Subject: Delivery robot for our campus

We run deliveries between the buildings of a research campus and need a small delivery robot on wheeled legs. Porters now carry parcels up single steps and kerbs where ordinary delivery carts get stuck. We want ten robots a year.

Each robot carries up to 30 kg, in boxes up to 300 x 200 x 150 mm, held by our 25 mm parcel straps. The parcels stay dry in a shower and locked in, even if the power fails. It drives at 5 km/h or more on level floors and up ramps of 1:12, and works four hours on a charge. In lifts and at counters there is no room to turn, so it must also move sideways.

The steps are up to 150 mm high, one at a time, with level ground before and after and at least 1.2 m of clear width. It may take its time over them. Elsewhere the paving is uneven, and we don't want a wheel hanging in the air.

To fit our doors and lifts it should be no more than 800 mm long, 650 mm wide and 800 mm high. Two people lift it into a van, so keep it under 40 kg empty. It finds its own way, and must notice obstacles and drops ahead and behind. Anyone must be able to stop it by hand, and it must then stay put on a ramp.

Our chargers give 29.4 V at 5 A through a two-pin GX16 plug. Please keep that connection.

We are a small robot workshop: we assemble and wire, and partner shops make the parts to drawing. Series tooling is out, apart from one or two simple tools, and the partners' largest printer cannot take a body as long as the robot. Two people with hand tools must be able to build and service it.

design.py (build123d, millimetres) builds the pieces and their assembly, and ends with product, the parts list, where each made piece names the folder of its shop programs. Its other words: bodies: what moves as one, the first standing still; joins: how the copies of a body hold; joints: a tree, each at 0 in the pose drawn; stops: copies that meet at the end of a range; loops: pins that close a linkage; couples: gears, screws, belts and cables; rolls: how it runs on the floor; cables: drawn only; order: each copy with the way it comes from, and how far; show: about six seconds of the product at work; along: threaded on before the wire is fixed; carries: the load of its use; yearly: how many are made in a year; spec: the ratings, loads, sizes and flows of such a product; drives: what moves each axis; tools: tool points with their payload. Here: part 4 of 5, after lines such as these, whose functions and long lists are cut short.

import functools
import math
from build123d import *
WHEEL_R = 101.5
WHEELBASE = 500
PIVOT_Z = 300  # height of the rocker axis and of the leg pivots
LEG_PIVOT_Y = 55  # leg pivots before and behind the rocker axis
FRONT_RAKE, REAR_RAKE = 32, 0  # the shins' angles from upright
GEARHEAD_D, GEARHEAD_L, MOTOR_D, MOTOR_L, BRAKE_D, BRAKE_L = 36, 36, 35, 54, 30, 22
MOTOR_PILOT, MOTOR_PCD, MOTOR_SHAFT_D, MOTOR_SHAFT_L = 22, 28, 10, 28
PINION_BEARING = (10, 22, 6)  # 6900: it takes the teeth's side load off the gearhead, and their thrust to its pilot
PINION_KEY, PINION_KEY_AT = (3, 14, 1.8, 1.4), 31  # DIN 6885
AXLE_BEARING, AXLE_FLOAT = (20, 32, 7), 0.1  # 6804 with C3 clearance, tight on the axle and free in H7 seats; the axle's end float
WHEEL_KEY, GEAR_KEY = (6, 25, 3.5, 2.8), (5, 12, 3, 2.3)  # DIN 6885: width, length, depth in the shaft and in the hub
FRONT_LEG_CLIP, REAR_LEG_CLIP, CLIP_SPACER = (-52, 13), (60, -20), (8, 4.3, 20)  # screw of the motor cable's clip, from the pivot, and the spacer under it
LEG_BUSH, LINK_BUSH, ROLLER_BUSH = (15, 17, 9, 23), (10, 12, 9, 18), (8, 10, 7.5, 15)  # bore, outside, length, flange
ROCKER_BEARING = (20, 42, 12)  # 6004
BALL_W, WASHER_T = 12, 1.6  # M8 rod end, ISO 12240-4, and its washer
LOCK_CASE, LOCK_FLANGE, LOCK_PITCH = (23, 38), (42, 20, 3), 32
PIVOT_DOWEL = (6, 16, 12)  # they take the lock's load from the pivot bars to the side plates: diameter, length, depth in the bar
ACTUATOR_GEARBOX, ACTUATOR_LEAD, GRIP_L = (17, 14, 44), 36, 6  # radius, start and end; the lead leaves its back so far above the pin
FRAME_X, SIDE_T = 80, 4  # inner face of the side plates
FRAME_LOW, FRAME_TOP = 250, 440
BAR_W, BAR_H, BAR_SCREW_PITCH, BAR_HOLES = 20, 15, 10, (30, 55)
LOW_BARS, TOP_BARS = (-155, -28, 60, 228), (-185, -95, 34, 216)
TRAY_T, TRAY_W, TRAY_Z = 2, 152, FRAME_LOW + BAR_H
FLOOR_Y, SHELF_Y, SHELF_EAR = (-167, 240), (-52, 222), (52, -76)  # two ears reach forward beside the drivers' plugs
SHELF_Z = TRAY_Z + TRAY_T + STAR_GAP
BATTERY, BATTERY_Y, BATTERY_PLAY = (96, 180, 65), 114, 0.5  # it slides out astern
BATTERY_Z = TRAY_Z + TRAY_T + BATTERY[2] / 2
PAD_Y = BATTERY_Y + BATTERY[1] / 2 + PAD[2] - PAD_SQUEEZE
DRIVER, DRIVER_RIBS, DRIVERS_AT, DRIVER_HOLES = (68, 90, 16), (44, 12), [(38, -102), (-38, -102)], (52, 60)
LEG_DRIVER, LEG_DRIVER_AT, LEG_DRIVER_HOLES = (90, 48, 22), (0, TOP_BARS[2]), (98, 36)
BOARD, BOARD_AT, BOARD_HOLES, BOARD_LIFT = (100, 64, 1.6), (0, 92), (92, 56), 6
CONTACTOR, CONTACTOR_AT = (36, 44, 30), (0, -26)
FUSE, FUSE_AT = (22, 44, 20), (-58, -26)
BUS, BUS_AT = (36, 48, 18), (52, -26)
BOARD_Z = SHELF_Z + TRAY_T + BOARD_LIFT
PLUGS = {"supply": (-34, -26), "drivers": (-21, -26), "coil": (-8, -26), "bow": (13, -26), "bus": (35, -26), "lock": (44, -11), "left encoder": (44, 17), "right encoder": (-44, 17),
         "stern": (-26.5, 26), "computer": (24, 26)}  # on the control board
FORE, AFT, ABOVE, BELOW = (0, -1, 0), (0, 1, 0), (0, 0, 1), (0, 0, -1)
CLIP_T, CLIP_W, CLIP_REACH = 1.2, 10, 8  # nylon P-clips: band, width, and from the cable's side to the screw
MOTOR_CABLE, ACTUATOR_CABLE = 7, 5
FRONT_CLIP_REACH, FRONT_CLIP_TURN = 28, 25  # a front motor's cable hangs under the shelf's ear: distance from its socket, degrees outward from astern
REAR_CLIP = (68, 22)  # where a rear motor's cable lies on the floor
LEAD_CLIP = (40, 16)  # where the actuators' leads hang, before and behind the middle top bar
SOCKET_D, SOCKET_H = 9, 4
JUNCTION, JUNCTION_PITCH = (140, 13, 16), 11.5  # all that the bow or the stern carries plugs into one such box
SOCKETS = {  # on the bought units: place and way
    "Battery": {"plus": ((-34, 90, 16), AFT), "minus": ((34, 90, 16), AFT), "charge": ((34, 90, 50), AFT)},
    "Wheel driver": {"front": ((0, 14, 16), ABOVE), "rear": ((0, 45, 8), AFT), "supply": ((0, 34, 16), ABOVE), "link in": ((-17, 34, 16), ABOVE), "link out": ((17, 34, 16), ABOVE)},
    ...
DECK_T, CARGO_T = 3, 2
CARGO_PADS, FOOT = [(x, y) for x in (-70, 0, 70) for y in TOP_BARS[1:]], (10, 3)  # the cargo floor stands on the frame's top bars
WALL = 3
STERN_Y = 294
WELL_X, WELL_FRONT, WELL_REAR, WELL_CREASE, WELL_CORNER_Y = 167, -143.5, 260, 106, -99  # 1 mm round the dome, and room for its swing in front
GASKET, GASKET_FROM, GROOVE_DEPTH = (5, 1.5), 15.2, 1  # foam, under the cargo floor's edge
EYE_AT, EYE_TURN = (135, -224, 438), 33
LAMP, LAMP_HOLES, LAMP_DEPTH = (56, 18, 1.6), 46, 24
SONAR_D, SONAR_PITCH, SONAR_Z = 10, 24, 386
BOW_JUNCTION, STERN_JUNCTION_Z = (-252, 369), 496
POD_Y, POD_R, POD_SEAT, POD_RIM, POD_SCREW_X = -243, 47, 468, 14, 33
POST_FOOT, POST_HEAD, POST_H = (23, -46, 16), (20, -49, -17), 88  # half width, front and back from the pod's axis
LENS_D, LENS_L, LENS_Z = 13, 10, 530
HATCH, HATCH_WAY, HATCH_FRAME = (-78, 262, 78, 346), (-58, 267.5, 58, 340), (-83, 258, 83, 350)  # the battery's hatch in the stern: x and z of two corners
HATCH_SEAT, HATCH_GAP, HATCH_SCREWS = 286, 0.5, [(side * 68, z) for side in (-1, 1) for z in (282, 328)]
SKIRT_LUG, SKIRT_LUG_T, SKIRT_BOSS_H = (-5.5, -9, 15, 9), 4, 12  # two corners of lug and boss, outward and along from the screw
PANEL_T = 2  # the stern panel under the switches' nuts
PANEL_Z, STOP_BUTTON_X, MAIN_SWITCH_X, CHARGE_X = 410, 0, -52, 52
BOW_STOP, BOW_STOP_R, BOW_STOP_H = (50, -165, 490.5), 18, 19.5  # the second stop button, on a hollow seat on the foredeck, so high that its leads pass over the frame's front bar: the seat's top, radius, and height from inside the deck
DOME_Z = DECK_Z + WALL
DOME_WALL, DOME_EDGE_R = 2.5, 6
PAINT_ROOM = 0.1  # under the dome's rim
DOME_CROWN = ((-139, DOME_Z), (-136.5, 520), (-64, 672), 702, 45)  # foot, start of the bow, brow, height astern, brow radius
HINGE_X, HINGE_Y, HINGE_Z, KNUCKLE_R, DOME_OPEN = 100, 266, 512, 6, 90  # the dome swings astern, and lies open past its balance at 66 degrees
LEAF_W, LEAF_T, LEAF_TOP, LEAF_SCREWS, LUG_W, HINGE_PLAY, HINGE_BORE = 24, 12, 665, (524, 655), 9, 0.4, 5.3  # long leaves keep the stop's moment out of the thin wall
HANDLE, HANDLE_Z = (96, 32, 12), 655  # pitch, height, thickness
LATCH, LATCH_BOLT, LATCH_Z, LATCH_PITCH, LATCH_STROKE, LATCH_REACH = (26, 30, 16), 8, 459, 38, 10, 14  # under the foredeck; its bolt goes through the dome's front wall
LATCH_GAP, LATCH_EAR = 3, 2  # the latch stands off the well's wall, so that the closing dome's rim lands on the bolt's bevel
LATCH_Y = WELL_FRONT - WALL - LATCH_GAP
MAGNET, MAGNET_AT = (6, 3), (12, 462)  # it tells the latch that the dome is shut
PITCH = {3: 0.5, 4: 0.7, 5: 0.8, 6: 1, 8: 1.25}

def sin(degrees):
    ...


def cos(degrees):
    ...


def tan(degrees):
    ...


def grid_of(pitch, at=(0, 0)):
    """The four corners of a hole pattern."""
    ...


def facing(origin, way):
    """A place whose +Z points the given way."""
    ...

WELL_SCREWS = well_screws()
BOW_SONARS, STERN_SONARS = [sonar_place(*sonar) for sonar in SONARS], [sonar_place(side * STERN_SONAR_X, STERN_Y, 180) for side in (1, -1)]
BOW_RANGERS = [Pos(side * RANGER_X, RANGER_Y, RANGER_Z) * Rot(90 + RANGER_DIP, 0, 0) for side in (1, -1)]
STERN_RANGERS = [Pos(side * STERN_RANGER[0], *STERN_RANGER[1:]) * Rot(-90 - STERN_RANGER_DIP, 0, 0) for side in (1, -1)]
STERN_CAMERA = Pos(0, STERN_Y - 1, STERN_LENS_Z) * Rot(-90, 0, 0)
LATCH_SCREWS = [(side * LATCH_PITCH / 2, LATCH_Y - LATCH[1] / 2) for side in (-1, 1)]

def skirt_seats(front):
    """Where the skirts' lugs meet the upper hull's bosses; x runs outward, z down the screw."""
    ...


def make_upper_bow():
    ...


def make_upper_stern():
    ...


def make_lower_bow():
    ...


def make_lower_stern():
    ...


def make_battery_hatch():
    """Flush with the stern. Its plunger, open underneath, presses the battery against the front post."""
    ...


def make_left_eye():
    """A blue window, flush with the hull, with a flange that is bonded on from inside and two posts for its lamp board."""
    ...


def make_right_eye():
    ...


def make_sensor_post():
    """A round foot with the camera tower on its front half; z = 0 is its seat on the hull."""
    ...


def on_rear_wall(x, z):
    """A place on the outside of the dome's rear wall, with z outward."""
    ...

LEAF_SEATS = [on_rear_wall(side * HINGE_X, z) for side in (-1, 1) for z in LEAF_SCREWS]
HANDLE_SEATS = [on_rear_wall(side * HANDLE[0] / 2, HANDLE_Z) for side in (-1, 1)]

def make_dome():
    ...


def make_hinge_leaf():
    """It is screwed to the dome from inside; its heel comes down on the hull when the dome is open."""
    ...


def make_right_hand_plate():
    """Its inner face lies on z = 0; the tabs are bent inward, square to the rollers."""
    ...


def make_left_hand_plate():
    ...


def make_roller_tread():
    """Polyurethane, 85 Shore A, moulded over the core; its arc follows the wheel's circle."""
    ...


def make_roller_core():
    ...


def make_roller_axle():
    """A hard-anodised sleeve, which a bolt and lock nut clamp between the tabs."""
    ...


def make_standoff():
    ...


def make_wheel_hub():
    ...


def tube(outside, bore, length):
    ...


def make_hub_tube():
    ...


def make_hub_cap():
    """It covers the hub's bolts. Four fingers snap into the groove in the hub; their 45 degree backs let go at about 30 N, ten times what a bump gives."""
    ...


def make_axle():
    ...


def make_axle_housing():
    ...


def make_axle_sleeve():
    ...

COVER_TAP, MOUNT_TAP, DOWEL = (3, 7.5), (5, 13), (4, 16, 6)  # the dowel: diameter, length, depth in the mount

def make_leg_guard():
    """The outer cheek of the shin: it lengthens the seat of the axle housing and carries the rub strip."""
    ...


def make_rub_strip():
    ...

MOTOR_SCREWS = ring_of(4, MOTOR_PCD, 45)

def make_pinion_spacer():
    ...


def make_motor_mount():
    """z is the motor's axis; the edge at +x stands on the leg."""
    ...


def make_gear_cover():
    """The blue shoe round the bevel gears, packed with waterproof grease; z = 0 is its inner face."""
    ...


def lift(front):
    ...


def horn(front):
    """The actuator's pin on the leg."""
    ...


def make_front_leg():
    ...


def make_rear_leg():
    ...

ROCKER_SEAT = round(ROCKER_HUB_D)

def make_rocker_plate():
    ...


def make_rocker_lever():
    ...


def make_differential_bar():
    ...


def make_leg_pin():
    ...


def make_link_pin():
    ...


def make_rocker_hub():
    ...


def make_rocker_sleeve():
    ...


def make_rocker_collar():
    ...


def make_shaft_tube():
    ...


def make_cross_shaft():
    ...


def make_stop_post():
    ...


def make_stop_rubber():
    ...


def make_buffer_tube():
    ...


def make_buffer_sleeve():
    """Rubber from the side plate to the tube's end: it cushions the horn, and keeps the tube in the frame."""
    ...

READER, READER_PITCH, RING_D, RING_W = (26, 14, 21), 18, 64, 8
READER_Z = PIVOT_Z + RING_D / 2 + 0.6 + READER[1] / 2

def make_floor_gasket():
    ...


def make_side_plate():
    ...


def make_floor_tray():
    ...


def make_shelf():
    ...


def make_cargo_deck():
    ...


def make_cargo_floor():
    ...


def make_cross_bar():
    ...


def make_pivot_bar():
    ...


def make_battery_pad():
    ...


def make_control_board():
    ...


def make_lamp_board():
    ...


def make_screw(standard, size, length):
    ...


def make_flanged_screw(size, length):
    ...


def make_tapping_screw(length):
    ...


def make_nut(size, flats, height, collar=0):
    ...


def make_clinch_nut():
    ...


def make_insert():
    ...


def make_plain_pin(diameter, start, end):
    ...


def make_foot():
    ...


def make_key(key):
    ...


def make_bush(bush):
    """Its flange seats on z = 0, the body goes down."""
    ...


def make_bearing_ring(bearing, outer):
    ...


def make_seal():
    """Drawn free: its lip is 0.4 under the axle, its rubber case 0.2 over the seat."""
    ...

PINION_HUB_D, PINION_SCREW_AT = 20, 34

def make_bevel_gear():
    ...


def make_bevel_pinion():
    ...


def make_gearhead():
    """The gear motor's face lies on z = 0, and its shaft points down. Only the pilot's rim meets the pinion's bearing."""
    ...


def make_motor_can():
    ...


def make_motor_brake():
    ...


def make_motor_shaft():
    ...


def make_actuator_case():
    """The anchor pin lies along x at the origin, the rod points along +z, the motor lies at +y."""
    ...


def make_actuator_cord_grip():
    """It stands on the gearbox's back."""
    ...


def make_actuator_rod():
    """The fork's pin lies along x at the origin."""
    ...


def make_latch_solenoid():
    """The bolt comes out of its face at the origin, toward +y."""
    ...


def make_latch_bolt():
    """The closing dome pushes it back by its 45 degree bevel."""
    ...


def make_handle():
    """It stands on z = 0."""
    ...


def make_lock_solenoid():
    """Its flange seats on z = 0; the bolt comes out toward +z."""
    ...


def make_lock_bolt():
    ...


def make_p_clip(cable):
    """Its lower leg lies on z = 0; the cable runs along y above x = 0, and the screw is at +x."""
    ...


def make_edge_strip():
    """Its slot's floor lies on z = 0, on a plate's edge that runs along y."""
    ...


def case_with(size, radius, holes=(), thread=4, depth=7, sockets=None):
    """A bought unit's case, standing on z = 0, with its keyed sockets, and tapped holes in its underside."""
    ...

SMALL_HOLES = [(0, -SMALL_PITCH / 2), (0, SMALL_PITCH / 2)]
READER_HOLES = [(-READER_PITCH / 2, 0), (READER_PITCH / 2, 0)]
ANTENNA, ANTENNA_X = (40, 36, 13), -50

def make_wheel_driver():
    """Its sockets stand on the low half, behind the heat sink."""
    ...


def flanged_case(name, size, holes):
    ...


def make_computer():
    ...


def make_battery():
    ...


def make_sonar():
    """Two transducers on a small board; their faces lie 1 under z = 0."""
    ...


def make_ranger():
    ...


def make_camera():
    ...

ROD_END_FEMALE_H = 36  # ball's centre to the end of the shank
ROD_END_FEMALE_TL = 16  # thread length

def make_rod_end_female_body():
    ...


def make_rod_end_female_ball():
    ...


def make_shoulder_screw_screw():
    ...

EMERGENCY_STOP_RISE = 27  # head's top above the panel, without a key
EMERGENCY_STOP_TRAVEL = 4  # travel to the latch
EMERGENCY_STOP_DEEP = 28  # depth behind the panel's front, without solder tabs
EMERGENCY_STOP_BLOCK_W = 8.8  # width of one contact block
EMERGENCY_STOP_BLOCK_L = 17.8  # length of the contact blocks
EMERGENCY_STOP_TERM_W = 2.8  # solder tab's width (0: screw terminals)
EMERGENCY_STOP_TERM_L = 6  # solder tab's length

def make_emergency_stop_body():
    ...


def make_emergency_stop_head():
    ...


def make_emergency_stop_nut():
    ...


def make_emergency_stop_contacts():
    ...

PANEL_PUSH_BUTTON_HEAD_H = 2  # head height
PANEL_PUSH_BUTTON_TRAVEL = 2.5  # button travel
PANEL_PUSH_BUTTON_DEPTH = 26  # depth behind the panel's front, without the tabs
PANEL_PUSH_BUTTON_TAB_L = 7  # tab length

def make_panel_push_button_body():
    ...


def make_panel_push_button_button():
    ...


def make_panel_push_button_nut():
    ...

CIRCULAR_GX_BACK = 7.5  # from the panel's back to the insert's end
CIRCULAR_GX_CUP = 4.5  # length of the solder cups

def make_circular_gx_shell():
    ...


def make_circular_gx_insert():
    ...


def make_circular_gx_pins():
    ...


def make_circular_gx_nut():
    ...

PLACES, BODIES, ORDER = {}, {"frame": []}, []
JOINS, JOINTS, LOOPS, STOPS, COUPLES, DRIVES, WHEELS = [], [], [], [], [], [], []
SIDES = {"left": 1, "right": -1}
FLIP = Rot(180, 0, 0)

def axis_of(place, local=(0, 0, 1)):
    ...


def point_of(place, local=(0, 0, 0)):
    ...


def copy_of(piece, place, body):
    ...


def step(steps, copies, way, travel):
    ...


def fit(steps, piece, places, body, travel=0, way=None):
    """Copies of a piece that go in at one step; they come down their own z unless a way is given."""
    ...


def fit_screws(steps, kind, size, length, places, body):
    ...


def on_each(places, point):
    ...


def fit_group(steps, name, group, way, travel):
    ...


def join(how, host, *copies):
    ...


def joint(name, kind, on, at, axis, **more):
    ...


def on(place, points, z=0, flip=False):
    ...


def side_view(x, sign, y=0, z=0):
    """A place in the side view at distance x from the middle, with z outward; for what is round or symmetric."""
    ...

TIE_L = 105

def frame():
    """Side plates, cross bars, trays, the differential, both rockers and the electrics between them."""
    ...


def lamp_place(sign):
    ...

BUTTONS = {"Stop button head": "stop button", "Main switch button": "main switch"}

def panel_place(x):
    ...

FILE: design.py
def bodywork(steps):
    """Lower hull, upper hull with its lights, sensors and switches, and the dome. The sensors are set in peelable silicone, and push out from outside."""
    level, upper, astern = Pos(), [], AFT
    fit(steps, "Lower bow", [level], "frame", 360, (0, -1, 0))
    stern, = fit(steps, "Lower stern", [level], "frame", 360, astern)
    seats = [facing((x, HATCH_SEAT, z), astern) for x, z in HATCH_SCREWS]
    join("press", stern, *fit(steps, "Insert", seats, "frame", 18))  # melted in with an iron
    fit_screws(steps, "Button", 5, 12, on(level, [(side * BAR_HOLES[0], y) for side in (-1, 1) for y in LOW_BARS], FRAME_LOW - 4, True), "frame")
    bow, = fit(upper, "Upper bow", [level], "frame")
    for seat in skirt_seats(True):
        join("press", bow, *fit(upper, "Insert", [seat], "frame", 12))  # melted in with an iron
    for side, sign in SIDES.items():
        eye, lamp = [], lamp_place(sign)
        join("glue", bow, *fit(eye, f"{side.title()} eye", [level], "frame"))
        fit(eye, "Lamp board", [lamp], "frame", 5, axis_of(lamp, (0, 0, -1)))
        fit(eye, "Tapping screw short", on(lamp, [(-LAMP_HOLES / 2, 0), (LAMP_HOLES / 2, 0)], 0, True), "frame", 11)
        fit_group(upper, f"{side} eye", eye, axis_of(lamp, (0, 0, -1)), 30)
    for piece, places in (("Sonar", BOW_SONARS), ("Laser ranger", BOW_RANGERS)):
        for place in places:
            join("glue", bow, *fit(upper, piece, [place], "frame", 14, axis_of(place, (0, 0, -1))))
    join("glue", bow, *fit(upper, "Junction box", [Plane((0, *BOW_JUNCTION), x_dir=(1, 0, 0), z_dir=AFT).location], "frame", 10))
    latch = [copy_of(piece, Pos(0, LATCH_Y, LATCH_Z), body) for piece, body in (("Latch solenoid", "frame"), ("Latch bolt", "latch"))]
    upper.append({"put": latch, "path": [[0, LATCH_GAP - LATCH_REACH - 1, 0], [0, 0, -30]]})
    fit(upper, "Tapping screw short", on(level, LATCH_SCREWS, LATCH_Z - LATCH_EAR / 2, True), "frame", 11)
    joint("latch", "slide", "frame", (0, LATCH_Y, LATCH_Z), FORE, range=[0, LATCH_STROKE], holds_by=latch)  # its spring holds it out as drawn, its coil draws it back
    post = []
    host, = fit(post, "Sensor post", [Pos(0, POD_Y, POD_SEAT)], "frame")
    join("glue", host, copy_of("Camera", Pos(0, POD_Y + POST_HEAD[1] + 1, LENS_Z) * Rot(90, 0, 0), "frame"))
    post.append({"put": ["Camera-1"], "path": [[0, LENS_L + 1, 0], [0, 0, -80]]})
    fit_group(upper, "post", post, ABOVE, 20)
    fit(upper, "Tapping screw long", on(level, [(side * POD_SCREW_X, POD_Y) for side in (-1, 1)], POD_SEAT + 4), "frame", 26)
    transom, = fit(upper, "Upper stern", [level], "frame", 20, astern)
    join("glue", bow, transom)
    for seat in skirt_seats(False):
        join("press", transom, *fit(upper, "Insert", [seat], "frame", 12))  # melted in with an iron
    join("glue", transom, *fit(upper, "Junction box", [Pos(0, WELL_REAR + WALL + JUNCTION[1] / 2, STERN_JUNCTION_Z) * FLIP], "frame", 70))
    for piece, place in [("Camera", STERN_CAMERA)] + [("Sonar", place) for place in STERN_SONARS] + [("Laser ranger", place) for place in STERN_RANGERS]:
        join("glue", transom, *fit(upper, piece, [place], "frame", 12, axis_of(place, (0, 0, -1))))
    stop, switch, socket = panel_place(STOP_BUTTON_X), panel_place(MAIN_SWITCH_X), panel_place(CHARGE_X) * Pos(0, 0, -PANEL_T)
    for unit_at, pieces, way, nut in ((stop, ["Stop button", "Stop button head"], AFT, FORE), (switch, ["Main switch", "Main switch button"], AFT, FORE),
                                      (socket, ["Charging socket", "Charging socket insert", "Charging socket pins"], FORE, AFT)):
        step(upper, [copy_of(piece, unit_at, BUTTONS.get(piece, "frame")) for piece in pieces], way, 36)
        fit(upper, f"{pieces[0]} nut", [unit_at], "frame", 36, nut)
    join("press", "Charging socket-1", "Charging socket insert-1")
    fit(upper, "Stop button contacts", [stop], "frame", 10, FORE)
    joint("stop button", "slide", "frame", point_of(stop, (0, 0, EMERGENCY_STOP_RISE)), FORE, range=[0, EMERGENCY_STOP_TRAVEL])  # it latches, and a twist frees it
    joint("main switch", "slide", "frame", point_of(switch, (0, 0, PANEL_PUSH_BUTTON_HEAD_H)), FORE, range=[0, PANEL_PUSH_BUTTON_TRAVEL])
    bow_stop = Pos(*BOW_STOP)
    step(upper, [copy_of("Stop button", bow_stop, "frame"), copy_of("Stop button head", bow_stop, "bow stop button")], ABOVE, 36)
    fit(upper, "Stop button nut", [bow_stop], "frame", 36, BELOW)
    fit(upper, "Stop button contacts", [bow_stop], "frame", 10, BELOW)
    joint("bow stop button", "slide", "frame", point_of(bow_stop, (0, 0, EMERGENCY_STOP_RISE)), BELOW, range=[0, EMERGENCY_STOP_TRAVEL])
    fit_group(steps, "upper hull", upper, ABOVE, 130)  # its four trunk cables are plugged in while it hangs so high
    for seat in skirt_seats(True) + skirt_seats(False):
        fit_screws(steps, "Button", 4, 12, [seat * Pos(0, 0, SKIRT_LUG_T)], "frame")
    fit(steps, "Floor gasket", [Pos(0, 0, DOME_Z - GROOVE_DEPTH)], "frame", 70)
    floor = []
    host, = fit(floor, "Cargo floor", [Pos(0, 0, DOME_Z)], "frame")
    join("glue", host, *fit(floor, "Floor pad", on(level, CARGO_PADS, DOME_Z), "frame", 5, BELOW))
    fit_group(steps, "cargo floor", floor, ABOVE, 80)
    fit_screws(steps, "Button", 4, 12, on(level, WELL_SCREWS, DOME_Z + CARGO_T), "frame")
    battery = copy_of("Battery", Pos(0, BATTERY_Y, TRAY_Z + TRAY_T), "frame")
    steps.append({"put": [battery], "path": [[0, FLOOR_Y[1] - BATTERY_Y - BATTERY[1] / 2, 0], [0, 0, HATCH_WAY[1] - TRAY_Z - TRAY_T], [0, 245, 0]]})  # down the rails' ramp, and along the tray
    hatch = []
    lid, = fit(hatch, "Battery hatch", [level], "frame")
    join("glue", lid, *fit(hatch, "Battery pad", [Plane((0, PAD_Y, BATTERY_Z), x_dir=(1, 0, 0), z_dir=FORE).location], "frame", 10))
    fit_group(steps, "hatch", hatch, astern, 100)
    fit_screws(steps, "Button", 4, 10, on_each(seats, (0, 0, WALL)), "frame")
    dome(steps, transom)


def dome(steps, hull):
    """The dome with its hinges and handle. Their screws go in from inside, and it snaps over the latch."""
    group, inside, lug = [], Pos(0, 0, -DOME_WALL) * FLIP, LEAF_W / 2 + HINGE_PLAY + LUG_W
    shell, = fit(group, "Dome", [Pos(0, 0, PAINT_ROOM)], "dome")
    for k, side in enumerate((-1, 1)):
        leaf = []
        host, = fit(leaf, "Hinge leaf", [Pos(side * HINGE_X, 0, 0)], "dome")
        join("press", host, *fit(leaf, "Insert", [seat * FLIP for seat in LEAF_SEATS[2 * k:2 * k + 2]], "dome", 12))  # melted in with an iron
        fit_group(group, f"hinge leaf {k + 1}", leaf, AFT, 10)
        STOPS.append({"joint": "dome", "at": DOME_OPEN, "between": [host, hull]})
    fit(group, "Handle", [on_rear_wall(0, HANDLE_Z)], "dome", 10)
    fit_screws(group, "Button", 4, 10, [seat * inside for seat in LEAF_SEATS + HANDLE_SEATS], "dome")
    (foot_y, foot_z), (knee_y, knee_z) = DOME_CROWN[:2]
    lean = (knee_y - foot_y) / (knee_z - foot_z)
    join("glue", shell, *fit(group, "Magnet", [facing((MAGNET_AT[0], foot_y + DOME_WALL + lean * (MAGNET_AT[1] - foot_z), MAGNET_AT[1]), (0, 1, -lean))], "dome", 5))
    ORDER.append({"group": "dome", "steps": group})
    steps.append({"put": ["@dome"], "from": list(ABOVE), "travel": 80, "aside": {"Latch bolt-1": [0, -LATCH_STROKE, 0]}})
    for sign in SIDES.values():
        fit_screws(steps, "Button", 5, 50, [side_view(HINGE_X + lug, sign, HINGE_Y, HINGE_Z)], "frame")
        fit(steps, "Lock nut M5", [side_view(HINGE_X - lug, sign, HINGE_Y, HINGE_Z) * FLIP], "frame", 10)
    joint("dome", "hinge", "frame", (0, HINGE_Y, HINGE_Z), (-1, 0, 0), range=[0, DOME_OPEN], after={"latch": LATCH_STROKE}, holds_by="hand")


# Every screw that goes into metal is set with medium thread-locker, for which the joins have no word
MAIN_STEPS = frame()
bodywork(MAIN_STEPS)
ORDER += MAIN_STEPS

# A cable of 3 mm or more has all the cores that its unit needs; the plugs at its ends are left out
def marks(body, d, corners):
    """Points and directions of a cable along straight runs on one body, bent round each corner."""
    points, radius = [Vector(corner) for corner in corners], 3.3 * d
    ways = [(b - a).normalized() for a, b in zip(points, points[1:])]
    found = [(points[0], ways[0])]
    for corner, before, after in zip(points[1:], ways, ways[1:]):
        reach = radius * tan(before.get_angle(after) / 2)
        found += [(corner - before * reach, before), (corner + after * reach, after)]
    found.append((points[-1], ways[-1]))
    return [(body, *mark) for mark, onward in zip(found, found[1:] + [None]) if not onward or (onward[0] - mark[0]).length > 2]


def cable(d, corners, colour="black", loop=()):
    """A cable on the frame. Its marks on moving bodies, and a slack loop, may come first."""
    through = [*loop, *marks("frame", d, corners)]
    return {"d": d, "finish": f"{colour} rubber", "through": [[body, [round(v, 2) for v in at], [round(v, 3) for v in Vector(way).normalized()]] for body, at, way in through]}


def socket(piece, name, copy=0):
    at, way = SOCKETS[piece][name]
    return Vector(point_of(PLACES[piece][copy], Vector(at) + Vector(way) * SOCKET_H))


def plug(name):
    return Vector(BOARD_AT[0] + PLUGS[name][0], BOARD_AT[1] + PLUGS[name][1], BOARD_Z + BOARD[2] + 1)


def level(point, z, y=None):
    return Vector(point.X, point.Y if y is None else y, z)


def over(start, end, z, *between):
    """The corners of a cable that rises from one upright socket and comes down into another."""
    return [start, level(start, z), *[(x, y, z) for x, y in between], level(end, z), end]


def into_bow(way, y, z):
    """The last corners of a lead that comes down to the bow's junction box."""
    end = socket("Junction box", way)
    return [level(end, z, y), level(end, end.Z, y), end]


def into_stern(way, z):
    """The last corners of a lead that rises to the stern's junction box."""
    end = socket("Junction box", way, 1)
    return [level(end, z), end]


FLOOR_RUN, EAR_RUN = TRAY_Z + TRAY_T + CLIP_T + MOTOR_CABLE / 2, SHELF_Z - CLIP_SPACER[2] - CLIP_T - MOTOR_CABLE / 2  # the motors' cables in their clips
CLIP_Z = FRAME_TOP - BAR_H - CLIP_T - ACTUATOR_CABLE / 2  # the actuators' leads in theirs
LEAD_SAG = (385, 377)  # front and rear lead: a tenth more length than the rocker's and the leg's swing ask
POWER_Y, EDGE_X = 250, 73  # the battery's leads rise behind the shelf; thin leads run along its edge
LOW_RUN, POWER_RUN, BOW_RUN, TOP_RUN = 390, 407, 403, 417  # heights of the runs under the deck
BOW_RISER, STERN_RISER, BOW_LOOP, STERN_LOOP = -210, 250, (-190, 300), (229, 350)  # where leads turn in the hull, and where the trunks' spare length hangs


def side_harness(side):
    """Both motors, both actuators, the wheel driver's supply and the rocker's encoder of one side.

    Each motor's cable is clipped to its thigh, near the pivot. From there to the frame's clip it has 122 (front) or 127 (rear) of loop.
    The front loop turns inboard between the leg's axis and the rocker's. Through both swings it bends on four diameters or more.
    """
    s, n, rocker = SIDES[side], list(SIDES).index(side), f"{side} rocker"
    front, rear, supply = (socket("Wheel driver", name, n) for name in ("front", "rear", "supply"))
    on_leg, leads = [], []
    for k, (end, way, rake) in enumerate((("front", -1, FRONT_RAKE), ("rear", 1, REAR_RAKE))):
        top = Vector(point_of(PLACES["Motor brake"][2 * n + k], (0, 0, BRAKE_L)))
        clip = Vector(point_of(PLACES[f"Cable clip {MOTOR_CABLE}"][2 * n + k], (0, 0, CLIP_T + MOTOR_CABLE / 2)))
        on_leg.append(marks(f"{side} {end} leg", MOTOR_CABLE, [top, level(clip, clip.Z, top.Y + (clip.Z - top.Z) * tan(rake)), level(clip, clip.Z, clip.Y - way * CLIP_W / 2)]))
        grip, inlet = PLACES["Actuator cord grip"][2 * n + k], socket("Leg driver", f"{side} {end}")
        turn = Vector(point_of(grip, (0, 0, GRIP_L + 3.3 * ACTUATOR_CABLE)))
        sag = [(rocker, (s * x, inlet.Y, LEAD_SAG[k]), (-s * 0.9, 0, rise)) for x, rise in ((107, -1), (79, 1))]
        leads.append(cable(ACTUATOR_CABLE, [(s * (LEAD_CLIP[0] + CLIP_W / 2), inlet.Y, CLIP_Z), level(inlet, CLIP_Z), inlet], "grey",
                           [*marks(f"{side} {end} actuator", ACTUATOR_CABLE, [point_of(grip), turn, turn - Vector(s * 17, 0, 0)]), *sag]))
    encoder, angle = Vector(s * (FRAME_X + SIDE_T), 0, READER_Z), plug(f"{side} encoder")
    ear = front + Vector(s * sin(FRONT_CLIP_TURN), cos(FRONT_CLIP_TURN)) * (FRONT_CLIP_REACH + CLIP_W / 2)
    return [
        *leads,
        cable(MOTOR_CABLE, [level(ear, EAR_RUN), level(front, EAR_RUN), front],
              loop=[*on_leg[0], (rocker, (s * 112.5, -62, 302.5), (-s * 4, 13, 1)), (rocker, (s * 84, -36.5, 307.5), (-s * 16, 1, 2))]),
        cable(MOTOR_CABLE, [(s * REAR_CLIP[0], REAR_CLIP[1] + CLIP_W / 2, FLOOR_RUN), (s * REAR_CLIP[0], 1, FLOOR_RUN), level(rear, rear.Z, -10), rear],
              loop=[*on_leg[1], (rocker, (s * 100, 76, 312), (-s * 2, -1.5, 1)), (rocker, (s * 72, 58, 295), (-s, -2, -5))]),
        cable(7, over(socket("Bus block", side), supply, POWER_RUN)),
        cable(3, [encoder, (s * EDGE_X, 0, READER_Z), (s * EDGE_X, angle.Y, READER_Z), (s * EDGE_X, angle.Y, 375), level(angle, 375), angle], "grey"),
    ]


STOP_TABS = grid_of((EMERGENCY_STOP_BLOCK_W, EMERGENCY_STOP_BLOCK_L - 1.6 * EMERGENCY_STOP_TERM_W))


def bow_harness():
    """Each lead of the bow plugs into its junction box. Two trunks go on to the board and the computer, with a loop that lets the hull rise 130."""
    leads = []
    for n, (s, trunk, d) in enumerate(((1, plug("bow"), 6), (-1, socket("Computer", "bow"), 5))):
        lamp, sonar, ranger = PLACES["Lamp board"][n], PLACES["Sonar"][1 + n], PLACES["Laser ranger"][n]
        inner, *outer = (round(6.5 + s * way) for way in (0.5, 3.5, 4.5, 5.5))
        lamp_run = [point_of(lamp, (0, 0, -1)), point_of(lamp, (0, 0, -18)), *into_bow(outer[2], BOW_RISER - 9, EYE_AT[2])]
        end, lane, (loop_y, loop_z) = socket("Junction box", inner), 1 + 4 * s, BOW_LOOP
        leads += [
            *[cable(1.5, [Vector(point) + Vector(s, -1, 1) * apart for point in lamp_run], colour) for apart, colour in ((0.8, "red"), (-0.8, "black"))],
            cable(3, [point_of(sonar, (0, 0, -17)), point_of(sonar, (0, 0, -32)), *into_bow(outer[1], BOW_RISER + 1, SONAR_Z + 5)], "grey"),
            cable(3, [point_of(ranger, (0, -5.5, -16)), point_of(ranger, (0, -22, -16)), *into_bow(outer[0], BOW_RISER, 405)]),
            cable(d, [trunk, level(trunk, TOP_RUN), (lane, 36, TOP_RUN), (lane, -72, TOP_RUN), (lane, -105, BOW_RUN), (s * 47, loop_y, BOW_RUN), (s * 47, loop_y, loop_z),
                      level(end, loop_z, loop_y), level(end, end.Z, loop_y), end], "grey" if s > 0 else "black"),
        ]
    for dx, dy in STOP_TABS:  # over the frame's front bar and down in front of it, so that the hull lifts off with them
        tab, pin = Vector(*BOW_STOP) + Vector(dx, dy, -EMERGENCY_STOP_DEEP - EMERGENCY_STOP_TERM_L), socket("Junction box", 9) + Vector(dx / 2, 0, -dy / 3)
        riser, height = BOW_RISER + 4 + dy / 2, FRAME_TOP + 6 - dy / 3
        leads.append(cable(1.5, [tab, level(tab, height), level(pin, height, riser), level(pin, pin.Z, riser), pin], "yellow"))
    sonar, camera, latch = Vector(point_of(PLACES["Sonar"][0], (0, 0, -17))), Vector(point_of(PLACES["Camera"][0], (0, -11, -LENS_L - 4))), Vector(0, LATCH_Y - LATCH[1], LATCH_Z - 5)
    return leads + [
        cable(3, [sonar, level(sonar, SONAR_Z, BOW_RISER), *into_bow(8, BOW_RISER, BOW_JUNCTION[1])[1:]], "grey"),
        cable(4, [camera, level(camera, 497), (0, -230, 445), *into_bow(5, BOW_RISER, 410)]),
        cable(3, [latch, level(latch, latch.Z, BOW_RISER), *into_bow(4, BOW_RISER, 425)], "yellow"),
    ]


def stern_harness():
    """The same for the stern. The charging lead has its own plug on the battery."""
    leads, (loop_y, loop_z), turn = [], STERN_LOOP, PANEL_Z + 20
    for n, (s, trunk, d) in enumerate(((1, socket("Computer", "stern"), 5), (-1, plug("stern"), 6))):
        ranger, sonar, end = STERN_RANGERS[n], Vector(point_of(STERN_SONARS[n], (s * 16, 7, -14.5))), socket("Junction box", round(6.5 + 3.5 * s), 1)
        leads += [cable(3, [sonar, level(sonar, PANEL_Z - 6), *into_stern(round(6.5 + 1.5 * s), turn - 8)], "grey"),
                  cable(3, [point_of(ranger, (0, 0, -21)), point_of(ranger, (0, 0, -36)), *into_stern(round(6.5 + 5.5 * s), 445)]),
                  cable(d, [trunk, level(trunk, TOP_RUN), level(end, TOP_RUN, loop_y), level(end, loop_z, loop_y), level(end, loop_z), end], "black" if s > 0 else "grey")]
    for dx, dz in STOP_TABS:
        tab, pin = Vector(STOP_BUTTON_X + dx, STERN_Y - EMERGENCY_STOP_DEEP - EMERGENCY_STOP_TERM_L, PANEL_Z + dz), socket("Junction box", 6, 1) + Vector(dx / 2, dz / 3, 0)
        riser, height = STERN_RISER + dz / 2, turn - dz / 2
        leads.append(cable(1.5, [tab, level(tab, tab.Z, riser), level(tab, height, riser), level(pin, height), pin], "yellow"))
    for dx in (-4, 4):
        tab, pin = Vector(MAIN_SWITCH_X + dx, STERN_Y - PANEL_PUSH_BUTTON_DEPTH - PANEL_PUSH_BUTTON_TAB_L, PANEL_Z), socket("Junction box", 2, 1) + Vector(dx / 2, 0, 0)
        leads.append(cable(2, [tab, level(tab, PANEL_Z, STERN_RISER), level(tab, turn, STERN_RISER), level(pin, turn), pin], "red"))
    camera = Vector(point_of(STERN_CAMERA, (0, 0, -LENS_L - 8)))
    inlet, charge = Vector(CHARGE_X, STERN_Y - PANEL_T - CIRCULAR_GX_BACK - CIRCULAR_GX_CUP, PANEL_Z), socket("Battery", "charge")
    return leads + [
        cable(4, [camera, level(camera, camera.Z, STERN_RISER), (socket("Junction box", 9, 1).X, STERN_RISER, PANEL_Z - 10), *into_stern(9, turn + 5)]),
        cable(5, [inlet, level(inlet, PANEL_Z, STERN_RISER + 6), level(inlet, charge.Z, STERN_RISER + 6), level(charge, charge.Z, STERN_RISER - 13), charge]),
    ]


def harness():
    power = []
    for colour, start, end in (("red", socket("Battery", "plus"), socket("Fuse block", "in")), ("black", socket("Battery", "minus"), socket("Bus block", "minus"))):
        power.append(cable(4.5, [start, level(start, start.Z, POWER_Y), level(end, start.Z, POWER_Y), level(end, end.Z, POWER_Y), end], colour))
    for start, end in ((socket("Fuse block", "drives"), socket("Contactor", "in")), (socket("Contactor", "out"), socket("Bus block", "plus"))):
        power.append(cable(4.5, over(start, end, POWER_RUN), "red"))
    lock, antenna, computer = Vector(point_of(PLACES["Lock solenoid"][0], (0, LOCK_CASE[0] / 2, -23))), Vector(ANTENNA_X - 12, TOP_BARS[0] + 19, FRAME_TOP), socket("Computer", "antenna")
    link = socket("Wheel driver", "link in", 1)  # its lead comes down in front of the shelf's ear
    return power + side_harness("left") + side_harness("right") + bow_harness() + stern_harness() + [
        cable(2.5, over(socket("Fuse block", "logic"), plug("supply"), LOW_RUN - 8, (-44, 44)), "red"),
        cable(5, over(socket("Bus block", "legs"), socket("Leg driver", "supply"), POWER_RUN)),
        cable(3, over(socket("Bus block", "board"), plug("bus"), LOW_RUN - 8)),
        cable(3, over(plug("coil"), socket("Contactor", "coil"), LOW_RUN + 6), "yellow"),
        cable(3, over(plug("computer"), socket("Computer", "board"), POWER_RUN)),
        cable(3, over(plug("drivers"), socket("Leg driver", "link in"), LOW_RUN + 4), "grey"),
        cable(3, [*over(socket("Leg driver", "link out"), level(link, 314, SHELF_EAR[1] - 8), LOW_RUN, (-34, -22)), level(link, link.Z + 7), link], "grey"),
        cable(3, over(socket("Wheel driver", "link out", 1), socket("Wheel driver", "link in"), 320), "grey"),
        cable(3, [lock, level(lock, lock.Z, -108), level(lock, 358, -108), (EDGE_X, -80, 358), (EDGE_X, plug("lock").Y - 20, 358), (EDGE_X, plug("lock").Y, 378), level(plug("lock"), 378), plug("lock")], "yellow"),
        cable(3, [computer, level(computer, TOP_RUN), level(computer, TOP_RUN, -72), level(computer, BOW_RUN, -105), level(antenna, BOW_RUN), antenna]),
    ]


CABLES = harness()


# ================================================================ pieces
def made(name, material, finish):
    return {name: {"folder": name.lower().replace(" ", "_"), "material": material, "finish": finish}}


def unit(name, material, finish, grams, **more):
    return {"bought": name, "material": material, "finish": finish, "grams": grams, **more}


def thread(male, size, pitch, start, end, at=(0, 0)):
    return [{"male": male, "d": size, "pitch": pitch, "from": [*at, start], "to": [*at, end]}]


def female(size, centres, depth):
    return [thread(False, size, PITCH[size], 0, depth, at)[0] for at in centres]


SHELL, BRIGHT, BAR, SHEET = "#e3d9cf paint", "aluminium", "aluminium 6061-T6", "aluminium 5052-H32"
GEAR_MOTOR = "brushless planetary gear motor 36 mm, 24 V 100 W, 12:1, 330 rpm, 2 N m (8 N m peak), keyed shaft, with Hall sensors, encoder and 0.35 N m spring-applied brake"
ACTUATOR = "electric linear actuator 24 V 3 A, 2500 N, 4 mm/s, stroke 50, self-locking, IP65, with potentiometer, end switches and fork end"
STOP_BUTTON = "emergency stop button 16 mm, 30 mm head, twist release, 2 NC, IP65"
ROD_END = "female rod end M8, right-hand, bore 8, 10 kN"
MAIN_SWITCH = "panel push button 16 mm, latching, flush, 10 A"
CHARGING_SOCKET = "GX aviation connector, 16 mm panel socket, 2 pins, 125 V, 7 A"
LOCK = "solenoid locking bolt 24 V 8 W, hardened bolt 10 mm, stroke 10, spring-applied, locked without power, with position switch"
DOME_LATCH = "electric cabinet latch 24 V 7 W, bevelled spring bolt 8 mm, stroke 10, 500 N, locked without power, with reed contact for the lid"
SCREW_KINDS = {"Button": "ISO7380", "Cap": "ISO4762", "Countersunk": "ISO10642", "Set": "ISO4026"}
SCREWS = {name: (SCREW_KINDS[name.split()[0]], *map(int, name.split(" M")[1].split("x"))) for name in PLACES if name.split()[0] in SCREW_KINDS}
FLANGED = {name: tuple(map(int, name.split(" M")[1].split("x"))) for name in PLACES if name.startswith("Flanged")}

PIECES = {}
for material, finish, names in [
    ("PA12", SHELL, ["Upper bow", "Upper stern", "Lower bow", "Lower stern", "Battery hatch", "Sensor post", "Hinge leaf"]),
    ("ABS", SHELL, ["Dome"]),
    ("resin", "#0b4fb4 plastic", ["Left eye", "Right eye"]),
    ("PA12", "#0c48c8 paint", ["Gear cover"]),
    ("PA12", "#4a4340 plastic", ["Hub cap", "Rub strip"]),
    ("TPU", "#ecd8a4 plastic", ["Roller tread"]),
    ("rubber NR", "black rubber", ["Stop rubber", "Buffer sleeve"]),
    ("foam", "black rubber", ["Battery pad", "Floor gasket"]),
    (BAR, BRIGHT, ["Front leg", "Rear leg", "Leg guard", "Motor mount", "Axle housing", "Wheel hub", "Hub tube", "Standoff", "Roller core", "Rocker plate", "Rocker lever", "Rocker hub",
                   "Differential bar", "Cross bar", "Pivot bar", "Shaft tube", "Buffer tube", "Axle sleeve", "Rocker sleeve", "Rocker collar"]),
    ("aluminium 7075-T6", BRIGHT, ["Roller axle"]),
    (SHEET, BRIGHT, ["Right hand plate", "Left hand plate", "Side plate", "Floor tray", "Shelf", "Cargo deck", "Cargo floor"]),
    ("stainless steel 303", "stainless steel", ["Axle", "Leg pin", "Link pin", "Pinion spacer", "Stop post"]),
    ("alloy steel 42CrMo4", "blackened steel", ["Cross shaft"]),  # bar sold quenched and tempered
    ("FR4", "green", ["Control board", "Lamp board"]),
]:
    for name in names:
        PIECES.update(made(name, material, finish))
PIECES.update({name: {"bought": f"{standard} M{size}x{length}", "finish": "stainless steel"} for name, (standard, size, length) in SCREWS.items()})
PIECES.update({name: unit(f"flanged button head screw ISO 7380-2 M{size} x {length}", "stainless steel", "stainless steel", round(size ** 2 * (length + size) / 150, 1),
                          threads=thread(True, size, PITCH[size], 0, -length)) for name, (size, length) in FLANGED.items()})
PIECES.update({f"Cable clip {d}": unit(f"nylon P-clip {d} mm, 10 wide, M4, black", "pa6", "black plastic", 0.7, flexible=True) for d in (MOTOR_CABLE, ACTUATOR_CABLE)})
PIECES.update({f"{name} bush": unit("flanged composite bush %g x %g x %g, flange %g" % bush, "mild steel strip with sintered bronze and PTFE lining", "tin-plated steel", grams)
               for name, bush, grams in (("Leg", LEG_BUSH, 4.8), ("Link", LINK_BUSH, 3.4))})
PIECES["Roller bush"] = unit("flanged polymer bush %g x %g x %g, flange %g, dry-running" % ROLLER_BUSH, "POM with solid lubricant", "grey plastic", 0.5)
PIECES.update({f"{name} bearing {ring} ring": {"bought": f"BEARING {number}"} for name, number in (("Axle", 6804), ("Pinion", 6900), ("Rocker", 6004)) for ring in ("inner", "outer")})
PIECES.update({
    "Tapping screw short": {"bought": "TAPPING 2.9x9.5"},
    "Tapping screw long": {"bought": "TAPPING 2.9x13"},
    "Insert": {"bought": "INSERT M4x8"},
    "Lock nut M4": {"bought": "ISO10511 M4"},
    "Lock nut M5": {"bought": "ISO7040 M5"},
    "Lock nut M8": {"bought": "ISO7040 M8"},
    "Jam nut M8": {"bought": "ISO4035 M8"},
    "Washer M8": {"bought": "ISO7089 M8"},
    "Washer M6 large": unit("large washer ISO 7093 M6, 6.4 x 18 x 1.6", "stainless steel", "stainless steel", 2.8),
    "Washer M8 large": unit("large washer ISO 7093 M8, 8.4 x 24 x 2", "stainless steel", "stainless steel", 6.2),
    "Dowel": {"bought": "ISO2338 4x16"},
    "Pivot dowel": {"bought": "ISO2338 6x16"},
    "Magnet": {"bought": "MAGNET 6x3"},
    "Floor pad": {"bought": "FOOT 10x3"},
    "Edge strip": unit("grommet edging for 4 mm sheet, 6.4 x 5.2, nylon, adhesive-lined, cut to 60", "pa6", "black plastic", 1.1),
    "Clip spacer": unit("aluminium spacer 8 x 4.3 x 20", "aluminium", "aluminium", 1.9),
    "Handle": unit("bridge handle 96 mm, tapped M4", "pa6", "#e3d9cf plastic", 18, threads=female(4, [(side * HANDLE[0] / 2, 0) for side in (-1, 1)], 10)),
    "Tie rod": {"bought": f"ROD M8x{TIE_L}"},
    "Clinch nut": {"bought": "CLINCH M4"},
    "Clinch standoff": {"bought": "STANDOFF M3x8"},
    "Shoulder screw": unit("low-head shoulder screw 10 x 30, M8, 10.9", "alloy steel 10.9", "blackened steel", 27, threads=thread(True, 8, 1.25, -2.8, -13)),
    "Wheel key": unit("parallel key DIN6885 A 6 x 6 x 25, steel C45", "steel C45", "steel", 6.7),
    "Gear key": unit("parallel key DIN6885 A 5 x 5 x 12, steel C45", "steel C45", "steel", 2.1),
    "Pinion key": unit("parallel key DIN6885 A 3 x 3 x 14, steel C45", "steel C45", "steel", 0.9),
    "Axle seal": unit("rotary shaft seal 24 x 32 x 4, type G, nbr", "rubber", "black rubber", 3),
    "Bevel gear": unit("straight bevel gear, module 1.5, 36 teeth, hardened, bore 15 with keyway", "case-hardened steel", "blackened steel", 90),
    "Bevel pinion": unit("straight bevel pinion, module 1.5, 18 teeth, hardened, bore 10 with keyway", "case-hardened steel", "blackened steel", 42,
                         threads=[{"male": False, "d": 4, "pitch": 0.7, "from": [-PINION_HUB_D / 2, 0, PINION_SCREW_AT], "to": [-MOTOR_SHAFT_D / 2, 0, PINION_SCREW_AT]}]),
    "Gearhead": unit(GEAR_MOTOR, "steel", "black paint", 190, threads=female(3, MOTOR_SCREWS, 8)),
    "Motor can": unit(GEAR_MOTOR, "steel", "zinc steel", 270),
    "Motor brake": unit(GEAR_MOTOR, "steel", "black plastic", 60),
    "Motor shaft": unit(GEAR_MOTOR, "steel C45", "steel", 24),
    "Actuator case": unit(ACTUATOR, "aluminium and zinc", "dark grey paint", 560),
    "Actuator rod": unit(ACTUATOR, "stainless steel", "chrome", 190),
    "Actuator cord grip": unit(ACTUATOR, "rubber", "black rubber", 0.3),
    "Lock solenoid": unit(LOCK, "steel", "zinc steel", 100),
    "Lock bolt": unit(LOCK, "hardened steel", "steel", 24),
    "Latch solenoid": unit(DOME_LATCH, "steel", "zinc steel", 55),
    "Latch bolt": unit(DOME_LATCH, "steel", "steel", 12),
    "Rod end": unit(ROD_END, "zinc steel", "zinc steel", 32.7, threads=thread(False, 8, 1.25, -ROD_END_FEMALE_H, ROD_END_FEMALE_TL - ROD_END_FEMALE_H)),
    "Rod end ball": unit(ROD_END, "bearing steel", "chrome", 10.3),
    "Encoder ring": unit("magnetic pole ring 64 x 52 x 8, absolute", "steel", "blackened steel", 55),
    "Encoder reader": unit("magnetic encoder reader 5 V, absolute, PWM output", "aluminium", "black plastic", 15, threads=female(3, READER_HOLES, 7)),
    "Battery": unit("lithium-ion battery pack 7S, 25.2 V 15 Ah, 40 A, with protection board, balancer, thermistor, a fused, diode-blocked charge port, and a pull tab", "lithium cells in an ABS case", "#24458c plastic", 1900),
    "Wheel driver": unit("two-channel brushless motor driver 24 V, 2 x 20 A, with encoder inputs, brake outputs and serial bus", "aluminium", "black paint", 190, threads=female(4, grid_of(DRIVER_HOLES), 7)),
    "Leg driver": unit("four-channel brushed motor driver 24 V, 4 x 5 A (10 A peak), with current limit, potentiometer inputs and serial bus", "aluminium", "black paint", 120),
    "Junction box": unit("plug-in sensor distribution box, 12 keyed sockets, 4 A, self-adhesive", "PBT", "grey plastic", 35),
    "Computer": unit("fanless navigation computer 9 to 36 V 20 W, with radio, satellite receiver and inertial unit", "aluminium", "dark grey paint", 480),
    "Contactor": unit("contactor 60 A dc, coil 24 V 2 W", "PBT", "black plastic", 110, threads=female(4, SMALL_HOLES, 7)),
    "Fuse block": unit("two-way fuse block with a 40 A and a 3 A fuse, 58 V dc", "PBT", "#b3261e plastic", 35, threads=female(4, SMALL_HOLES, 7)),
    "Bus block": unit("two-pole fused distribution block 60 A, with fuses of 20, 20, 15 and 1 A, 58 V dc", "PBT", "grey plastic", 55, threads=female(4, SMALL_HOLES, 7)),
    "Satellite antenna": unit("active RTK satellite patch antenna 3.3 V, self-adhesive", "ABS", "black plastic", 45),
    "Sonar": unit("ultrasonic range sensor 40 kHz, 5 V 15 mA", "aluminium", "black plastic", 6),
    "Laser ranger": unit("solid-state lidar module 5 V 0.4 W, 60 degree field", "PC", "black plastic", 5),
    "Camera": unit("USB camera module 5 V 1 W, wide lens", "PC", "black plastic", 12),
    "Stop button": unit(STOP_BUTTON, "pa6", "yellow plastic", 5, threads=thread(True, 16, 1, -9.5, -0.5)),
    "Stop button head": unit(STOP_BUTTON, "pa6", "red plastic", 6),
    "Stop button nut": unit(STOP_BUTTON, "pa6", "grey plastic", 1.5, threads=thread(False, 16, 1, -5.9, -2)),
    "Stop button contacts": unit(STOP_BUTTON, "pa6", "grey plastic", 5),
    "Main switch": unit(MAIN_SWITCH, "stainless steel 304", "stainless steel", 13.7, threads=thread(True, 16, 1, 0, -15)),
    "Main switch button": unit(MAIN_SWITCH, "stainless steel 304", "stainless steel", 2.3),
    "Main switch nut": unit(MAIN_SWITCH, "nickel brass", "nickel", 2.4, threads=thread(False, 16, 1, -2, -5)),
    "Charging socket": unit(CHARGING_SOCKET, "zinc alloy, nickel plated", "nickel", 9.6, threads=thread(True, 16, 1, 0, 11.5)),
    "Charging socket insert": unit(CHARGING_SOCKET, "phenolic", "black plastic", 1.2),
    "Charging socket pins": unit(CHARGING_SOCKET, "brass, silver plated", "brass", 0.91),
    "Charging socket nut": unit(CHARGING_SOCKET, "brass, nickel plated", "nickel", 1.4, threads=thread(False, 16, 1, 2, 4)),
})


def copies(piece, shape):
    return [place * shape for place in PLACES[piece]]


if __name__ == "__main__":
    assembly = Compound(children=[
        *copies("Upper bow", make_upper_bow()),  # Upper bow
        *copies("Upper stern", make_upper_stern()),  # Upper stern
        *copies("Lower bow", make_lower_bow()),  # Lower bow
        *copies("Lower stern", make_lower_stern()),  # Lower stern
        *copies("Battery hatch", make_battery_hatch()),  # Battery hatch
        *copies("Sensor post", make_sensor_post()),  # Sensor post
        *copies("Dome", make_dome()),  # Dome
        *copies("Hinge leaf", make_hinge_leaf()),  # Hinge leaf
        *copies("Left eye", make_left_eye()),  # Left eye
        *copies("Right eye", make_right_eye()),  # Right eye
        *copies("Gear cover", make_gear_cover()),  # Gear cover
        *copies("Hub cap", make_hub_cap()),  # Hub cap
        *copies("Rub strip", make_rub_strip()),  # Rub strip
        *copies("Roller tread", make_roller_tread()),  # Roller tread
        *copies("Stop rubber", make_stop_rubber()),  # Stop rubber
        *copies("Battery pad", make_battery_pad()),  # Battery pad
        *copies("Floor gasket", make_floor_gasket()),  # Floor gasket
        *copies("Buffer sleeve", make_buffer_sleeve()),  # Buffer sleeve
        *copies("Front leg", make_front_leg()),  # Front leg
        *copies("Rear leg", make_rear_leg()),  # Rear leg
        *copies("Leg guard", make_leg_guard()),  # Leg guard
        *copies("Motor mount", make_motor_mount()),  # Motor mount
        *copies("Axle housing", make_axle_housing()),  # Axle housing
        *copies("Wheel hub", make_wheel_hub()),  # Wheel hub
        *copies("Hub tube", make_hub_tube()),  # Hub tube
        *copies("Standoff", make_standoff()),  # Standoff
        *copies("Roller core", make_roller_core()),  # Roller core
        *copies("Rocker plate", make_rocker_plate()),  # Rocker plate
        *copies("Rocker lever", make_rocker_lever()),  # Rocker lever
        *copies("Rocker hub", make_rocker_hub()),  # Rocker hub
        *copies("Differential bar", make_differential_bar()),  # Differential bar
        *copies("Cross bar", make_cross_bar()),  # Cross bar
        *copies("Pivot bar", make_pivot_bar()),  # Pivot bar
        *copies("Shaft tube", make_shaft_tube()),  # Shaft tube
        *copies("Buffer tube", make_buffer_tube()),  # Buffer tube
        *copies("Right hand plate", make_right_hand_plate()),  # Right hand plate
        *copies("Left hand plate", make_left_hand_plate()),  # Left hand plate
        *copies("Side plate", make_side_plate()),  # Side plate
        *copies("Floor tray", make_floor_tray()),  # Floor tray
        *copies("Shelf", make_shelf()),  # Shelf
        *copies("Cargo deck", make_cargo_deck()),  # Cargo deck
        *copies("Cargo floor", make_cargo_floor()),  # Cargo floor
        *copies("Axle", make_axle()),  # Axle
        *copies("Axle sleeve", make_axle_sleeve()),  # Axle sleeve
        *copies("Roller axle", make_roller_axle()),  # Roller axle
        *copies("Leg pin", make_leg_pin()),  # Leg pin
        *copies("Link pin", make_link_pin()),  # Link pin
        *copies("Pinion spacer", make_pinion_spacer()),  # Pinion spacer

        *copies("Rocker sleeve", make_rocker_sleeve()),  # Rocker sleeve
        *copies("Rocker collar", make_rocker_collar()),  # Rocker collar
        *copies("Stop post", make_stop_post()),  # Stop post
        *copies("Cross shaft", make_cross_shaft()),  # Cross shaft
        *copies("Control board", make_control_board()),  # Control board
        *copies("Lamp board", make_lamp_board()),  # Lamp board
        *copies("Button screw M4x8", make_screw("ISO7380", 4, 8)),  # Button screw M4x8
        *copies("Button screw M5x12", make_screw("ISO7380", 5, 12)),  # Button screw M5x12
        *copies("Button screw M6x16", make_screw("ISO7380", 6, 16)),  # Button screw M6x16
        *copies("Button screw M3x10", make_screw("ISO7380", 3, 10)),  # Button screw M3x10
        *copies("Cap screw M4x12", make_screw("ISO4762", 4, 12)),  # Cap screw M4x12
        *copies("Button screw M5x16", make_screw("ISO7380", 5, 16)),  # Button screw M5x16
        *copies("Cap screw M5x25", make_screw("ISO4762", 5, 25)),  # Cap screw M5x25
        *copies("Cap screw M8x35", make_screw("ISO4762", 8, 35)),  # Cap screw M8x35
        *copies("Countersunk screw M4x30", make_screw("ISO10642", 4, 30)),  # Countersunk screw M4x30
        *copies("Button screw M6x12", make_screw("ISO7380", 6, 12)),  # Button screw M6x12
        *copies("Cap screw M3x16", make_screw("ISO4762", 3, 16)),  # Cap screw M3x16
        *copies("Set screw M4x5", make_screw("ISO4026", 4, 5)),  # Set screw M4x5
        *copies("Cap screw M5x40", make_screw("ISO4762", 5, 40)),  # Cap screw M5x40
        *copies("Button screw M3x8", make_screw("ISO7380", 3, 8)),  # Button screw M3x8
        *copies("Cap screw M4x80", make_screw("ISO4762", 4, 80)),  # Cap screw M4x80
        *copies("Button screw M4x10", make_screw("ISO7380", 4, 10)),  # Button screw M4x10
        *copies("Button screw M8x16", make_screw("ISO7380", 8, 16)),  # Button screw M8x16
        *copies("Cap screw M8x30", make_screw("ISO4762", 8, 30)),  # Cap screw M8x30
        *copies("Cap screw M4x85", make_screw("ISO4762", 4, 85)),  # Cap screw M4x85
        *copies("Button screw M4x12", make_screw("ISO7380", 4, 12)),  # Button screw M4x12
        *copies("Button screw M4x35", make_screw("ISO7380", 4, 35)),  # Button screw M4x35
        *copies("Button screw M5x50", make_screw("ISO7380", 5, 50)),  # Button screw M5x50
        *copies("Flanged screw M8x20", make_flanged_screw(8, 20)),  # Flanged screw M8x20
        *copies("Flanged screw M8x16", make_flanged_screw(8, 16)),  # Flanged screw M8x16
        *copies("Flanged screw M5x16", make_flanged_screw(5, 16)),  # Flanged screw M5x16
        *copies("Cable clip 7", make_p_clip(MOTOR_CABLE)),  # Cable clip 7
        *copies("Cable clip 5", make_p_clip(ACTUATOR_CABLE)),  # Cable clip 5
        *copies("Edge strip", make_edge_strip()),  # Edge strip
        *copies("Leg bush", make_bush(LEG_BUSH)),  # Leg bush
        *copies("Link bush", make_bush(LINK_BUSH)),  # Link bush
        *copies("Roller bush", make_bush(ROLLER_BUSH)),  # Roller bush
        *copies("Axle bearing inner ring", make_bearing_ring(AXLE_BEARING, False)),  # Axle bearing inner ring
        *copies("Axle bearing outer ring", make_bearing_ring(AXLE_BEARING, True)),  # Axle bearing outer ring
        *copies("Pinion bearing inner ring", make_bearing_ring(PINION_BEARING, False)),  # Pinion bearing inner ring
        *copies("Pinion bearing outer ring", make_bearing_ring(PINION_BEARING, True)),  # Pinion bearing outer ring
        *copies("Rocker bearing inner ring", make_bearing_ring(ROCKER_BEARING, False)),  # Rocker bearing inner ring
        *copies("Rocker bearing outer ring", make_bearing_ring(ROCKER_BEARING, True)),  # Rocker bearing outer ring
        *copies("Tapping screw short", make_tapping_screw(9.5)),  # Tapping screw short
        *copies("Tapping screw long", make_tapping_screw(13)),  # Tapping screw long
        *copies("Insert", make_insert()),  # Insert
        *copies("Lock nut M4", make_nut(4, 7, 3.2, 1.8)),  # Lock nut M4
        *copies("Lock nut M5", make_nut(5, 8, 4.7, 1.5)),  # Lock nut M5
        *copies("Lock nut M8", make_nut(8, 13, 6.8, 2.4)),  # Lock nut M8
        *copies("Jam nut M8", make_nut(8, 13, 4)),  # Jam nut M8
        *copies("Washer M8", tube(16, 8.4, WASHER_T)),  # Washer M8
        *copies("Washer M6 large", tube(18, 6.4, WASHER_T)),  # Washer M6 large
        *copies("Washer M8 large", tube(24, 8.4, 2)),  # Washer M8 large
        *copies("Dowel", make_plain_pin(DOWEL[0], 0, DOWEL[1])),  # Dowel
        *copies("Pivot dowel", make_plain_pin(PIVOT_DOWEL[0], 0, PIVOT_DOWEL[1])),  # Pivot dowel
        *copies("Magnet", make_plain_pin(MAGNET[0], 0, MAGNET[1])),  # Magnet
        *copies("Floor pad", make_foot()),  # Floor pad
        *copies("Clip spacer", tube(*CLIP_SPACER)),  # Clip spacer
        *copies("Handle", make_handle()),  # Handle
        *copies("Tie rod", make_plain_pin(8, -TIE_L, 0)),  # Tie rod
        *copies("Clinch nut", make_clinch_nut()),  # Clinch nut
        *copies("Clinch standoff", tube(4.2, 3, BOARD_LIFT + TRAY_T)),  # Clinch standoff
        *copies("Shoulder screw", make_shoulder_screw_screw()),  # Shoulder screw
        *copies("Wheel key", make_key(WHEEL_KEY)),  # Wheel key
        *copies("Gear key", make_key(GEAR_KEY)),  # Gear key
        *copies("Pinion key", make_key(PINION_KEY)),  # Pinion key
        *copies("Axle seal", make_seal()),  # Axle seal
        *copies("Bevel gear", make_bevel_gear()),  # Bevel gear
        *copies("Bevel pinion", make_bevel_pinion()),  # Bevel pinion
        *copies("Gearhead", make_gearhead()),  # Gearhead
        *copies("Motor can", make_motor_can()),  # Motor can
        *copies("Motor brake", make_motor_brake()),  # Motor brake
        *copies("Motor shaft", make_motor_shaft()),  # Motor shaft
        *copies("Actuator case", make_actuator_case()),  # Actuator case
        *copies("Actuator rod", make_actuator_rod()),  # Actuator rod
        *copies("Actuator cord grip", make_actuator_cord_grip()),  # Actuator cord grip
        *copies("Lock solenoid", make_lock_solenoid()),  # Lock solenoid
        *copies("Lock bolt", make_lock_bolt()),  # Lock bolt
        *copies("Latch solenoid", make_latch_solenoid()),  # Latch solenoid
        *copies("Latch bolt", make_latch_bolt()),  # Latch bolt
        *copies("Rod end", make_rod_end_female_body()),  # Rod end
        *copies("Rod end ball", make_rod_end_female_ball()),  # Rod end ball
        *copies("Encoder ring", tube(RING_D, ROCKER_SEAT, RING_W)),  # Encoder ring
        *copies("Encoder reader", case_with(READER, 2, READER_HOLES, 3)),  # Encoder reader
        *copies("Battery", make_battery()),  # Battery
        *copies("Wheel driver", make_wheel_driver()),  # Wheel driver
        *copies("Leg driver", flanged_case("Leg driver", LEG_DRIVER, LEG_DRIVER_HOLES)),  # Leg driver
        *copies("Junction box", case_with(JUNCTION, 2, sockets="Junction box")),  # Junction box
        *copies("Computer", make_computer()),  # Computer
        *copies("Contactor", case_with(CONTACTOR, 4, SMALL_HOLES, sockets="Contactor")),  # Contactor
        *copies("Fuse block", case_with(FUSE, 3, SMALL_HOLES, sockets="Fuse block")),  # Fuse block
        *copies("Bus block", case_with(BUS, 2, SMALL_HOLES, sockets="Bus block")),  # Bus block
        *copies("Satellite antenna", case_with(ANTENNA, 6)),  # Satellite antenna
        *copies("Sonar", make_sonar()),  # Sonar
        *copies("Laser ranger", make_ranger()),  # Laser ranger
        *copies("Camera", make_camera()),  # Camera
        *copies("Stop button", make_emergency_stop_body()),  # Stop button
        *copies("Stop button head", make_emergency_stop_head()),  # Stop button head
        *copies("Stop button nut", make_emergency_stop_nut()),  # Stop button nut
        *copies("Stop button contacts", make_emergency_stop_contacts()),  # Stop button contacts
        *copies("Main switch", make_panel_push_button_body()),  # Main switch
        *copies("Main switch button", make_panel_push_button_button()),  # Main switch button
        *copies("Main switch nut", make_panel_push_button_nut()),  # Main switch nut
        *copies("Charging socket", make_circular_gx_shell()),  # Charging socket
        *copies("Charging socket insert", make_circular_gx_insert()),  # Charging socket insert
        *copies("Charging socket pins", make_circular_gx_pins()),  # Charging socket pins
        *copies("Charging socket nut", make_circular_gx_nut()),  # Charging socket nut
    ])


def travel(front, up):
    """How far an actuator moves from its drawn length to swing its leg up by an angle."""
    (anchor, _, length, _), way = lift(front), -1 if front else 1
    return round((Vector(horn(front)).rotate(Axis.Z, way * up) + Vector(way * LEG_PIVOT_Y, 0) - Vector(anchor)).length - length, 2)


def stride(tilt):
    """The rockers tilt against each other, and each leg swings so that its wheel stays on the floor."""
    reach, drop, pose = WHEELBASE / 2 - LEG_PIVOT_Y, PIVOT_Z - WHEEL_R, {"left rocker": tilt}
    for side, sign in SIDES.items():
        for end, way in (("front", -1), ("rear", 1)):
            rise = sign * way * tilt
            slant = math.acos((drop + LEG_PIVOT_Y * sin(rise)) / math.hypot(reach, drop)) - math.atan2(reach, drop)
            pose[f"{side} {end} lift"] = travel(way < 0, math.degrees(slant) - rise)
    return pose


product = {
    "name": "Step-climbing delivery robot with four legs and mecanum wheels",
    "yearly": 10,
    "pieces": PIECES,
    "bodies": BODIES,
    "joins": JOINS,
    "joints": JOINTS,
    "stops": STOPS,
    "loops": LOOPS,
    "couples": COUPLES,
    "drives": DRIVES,
    "rolls": {"along": [0, -1, 0], "wheels": WHEELS},
    # A 150 mm step is walked, stern first going up and bow first going down, with the robot turned 36 degrees to its edge. No wheel drives against the riser or drops off it.
    #   The legs bring the differential square, and the bolt locks it. For each wheel in turn, the other three legs lean the robot over their own wheels, by 20 degrees at most;
    #   the fourth leg lifts its wheel just clear and pauses before the lean is complete, and sets it down again if the body follows. Else it lifts on, the robot rolls on, and the leg sets it down. All wheels stand on level ground, so neither grip nor brakes carry the weight.
    "tools": [{"on": "Cargo floor-1", "at": [0, 50, DOME_Z + CARGO_T], "payload_kg": 30}],
    "carries": [{"on": ["Cargo floor-1"], "newtons": 295}],
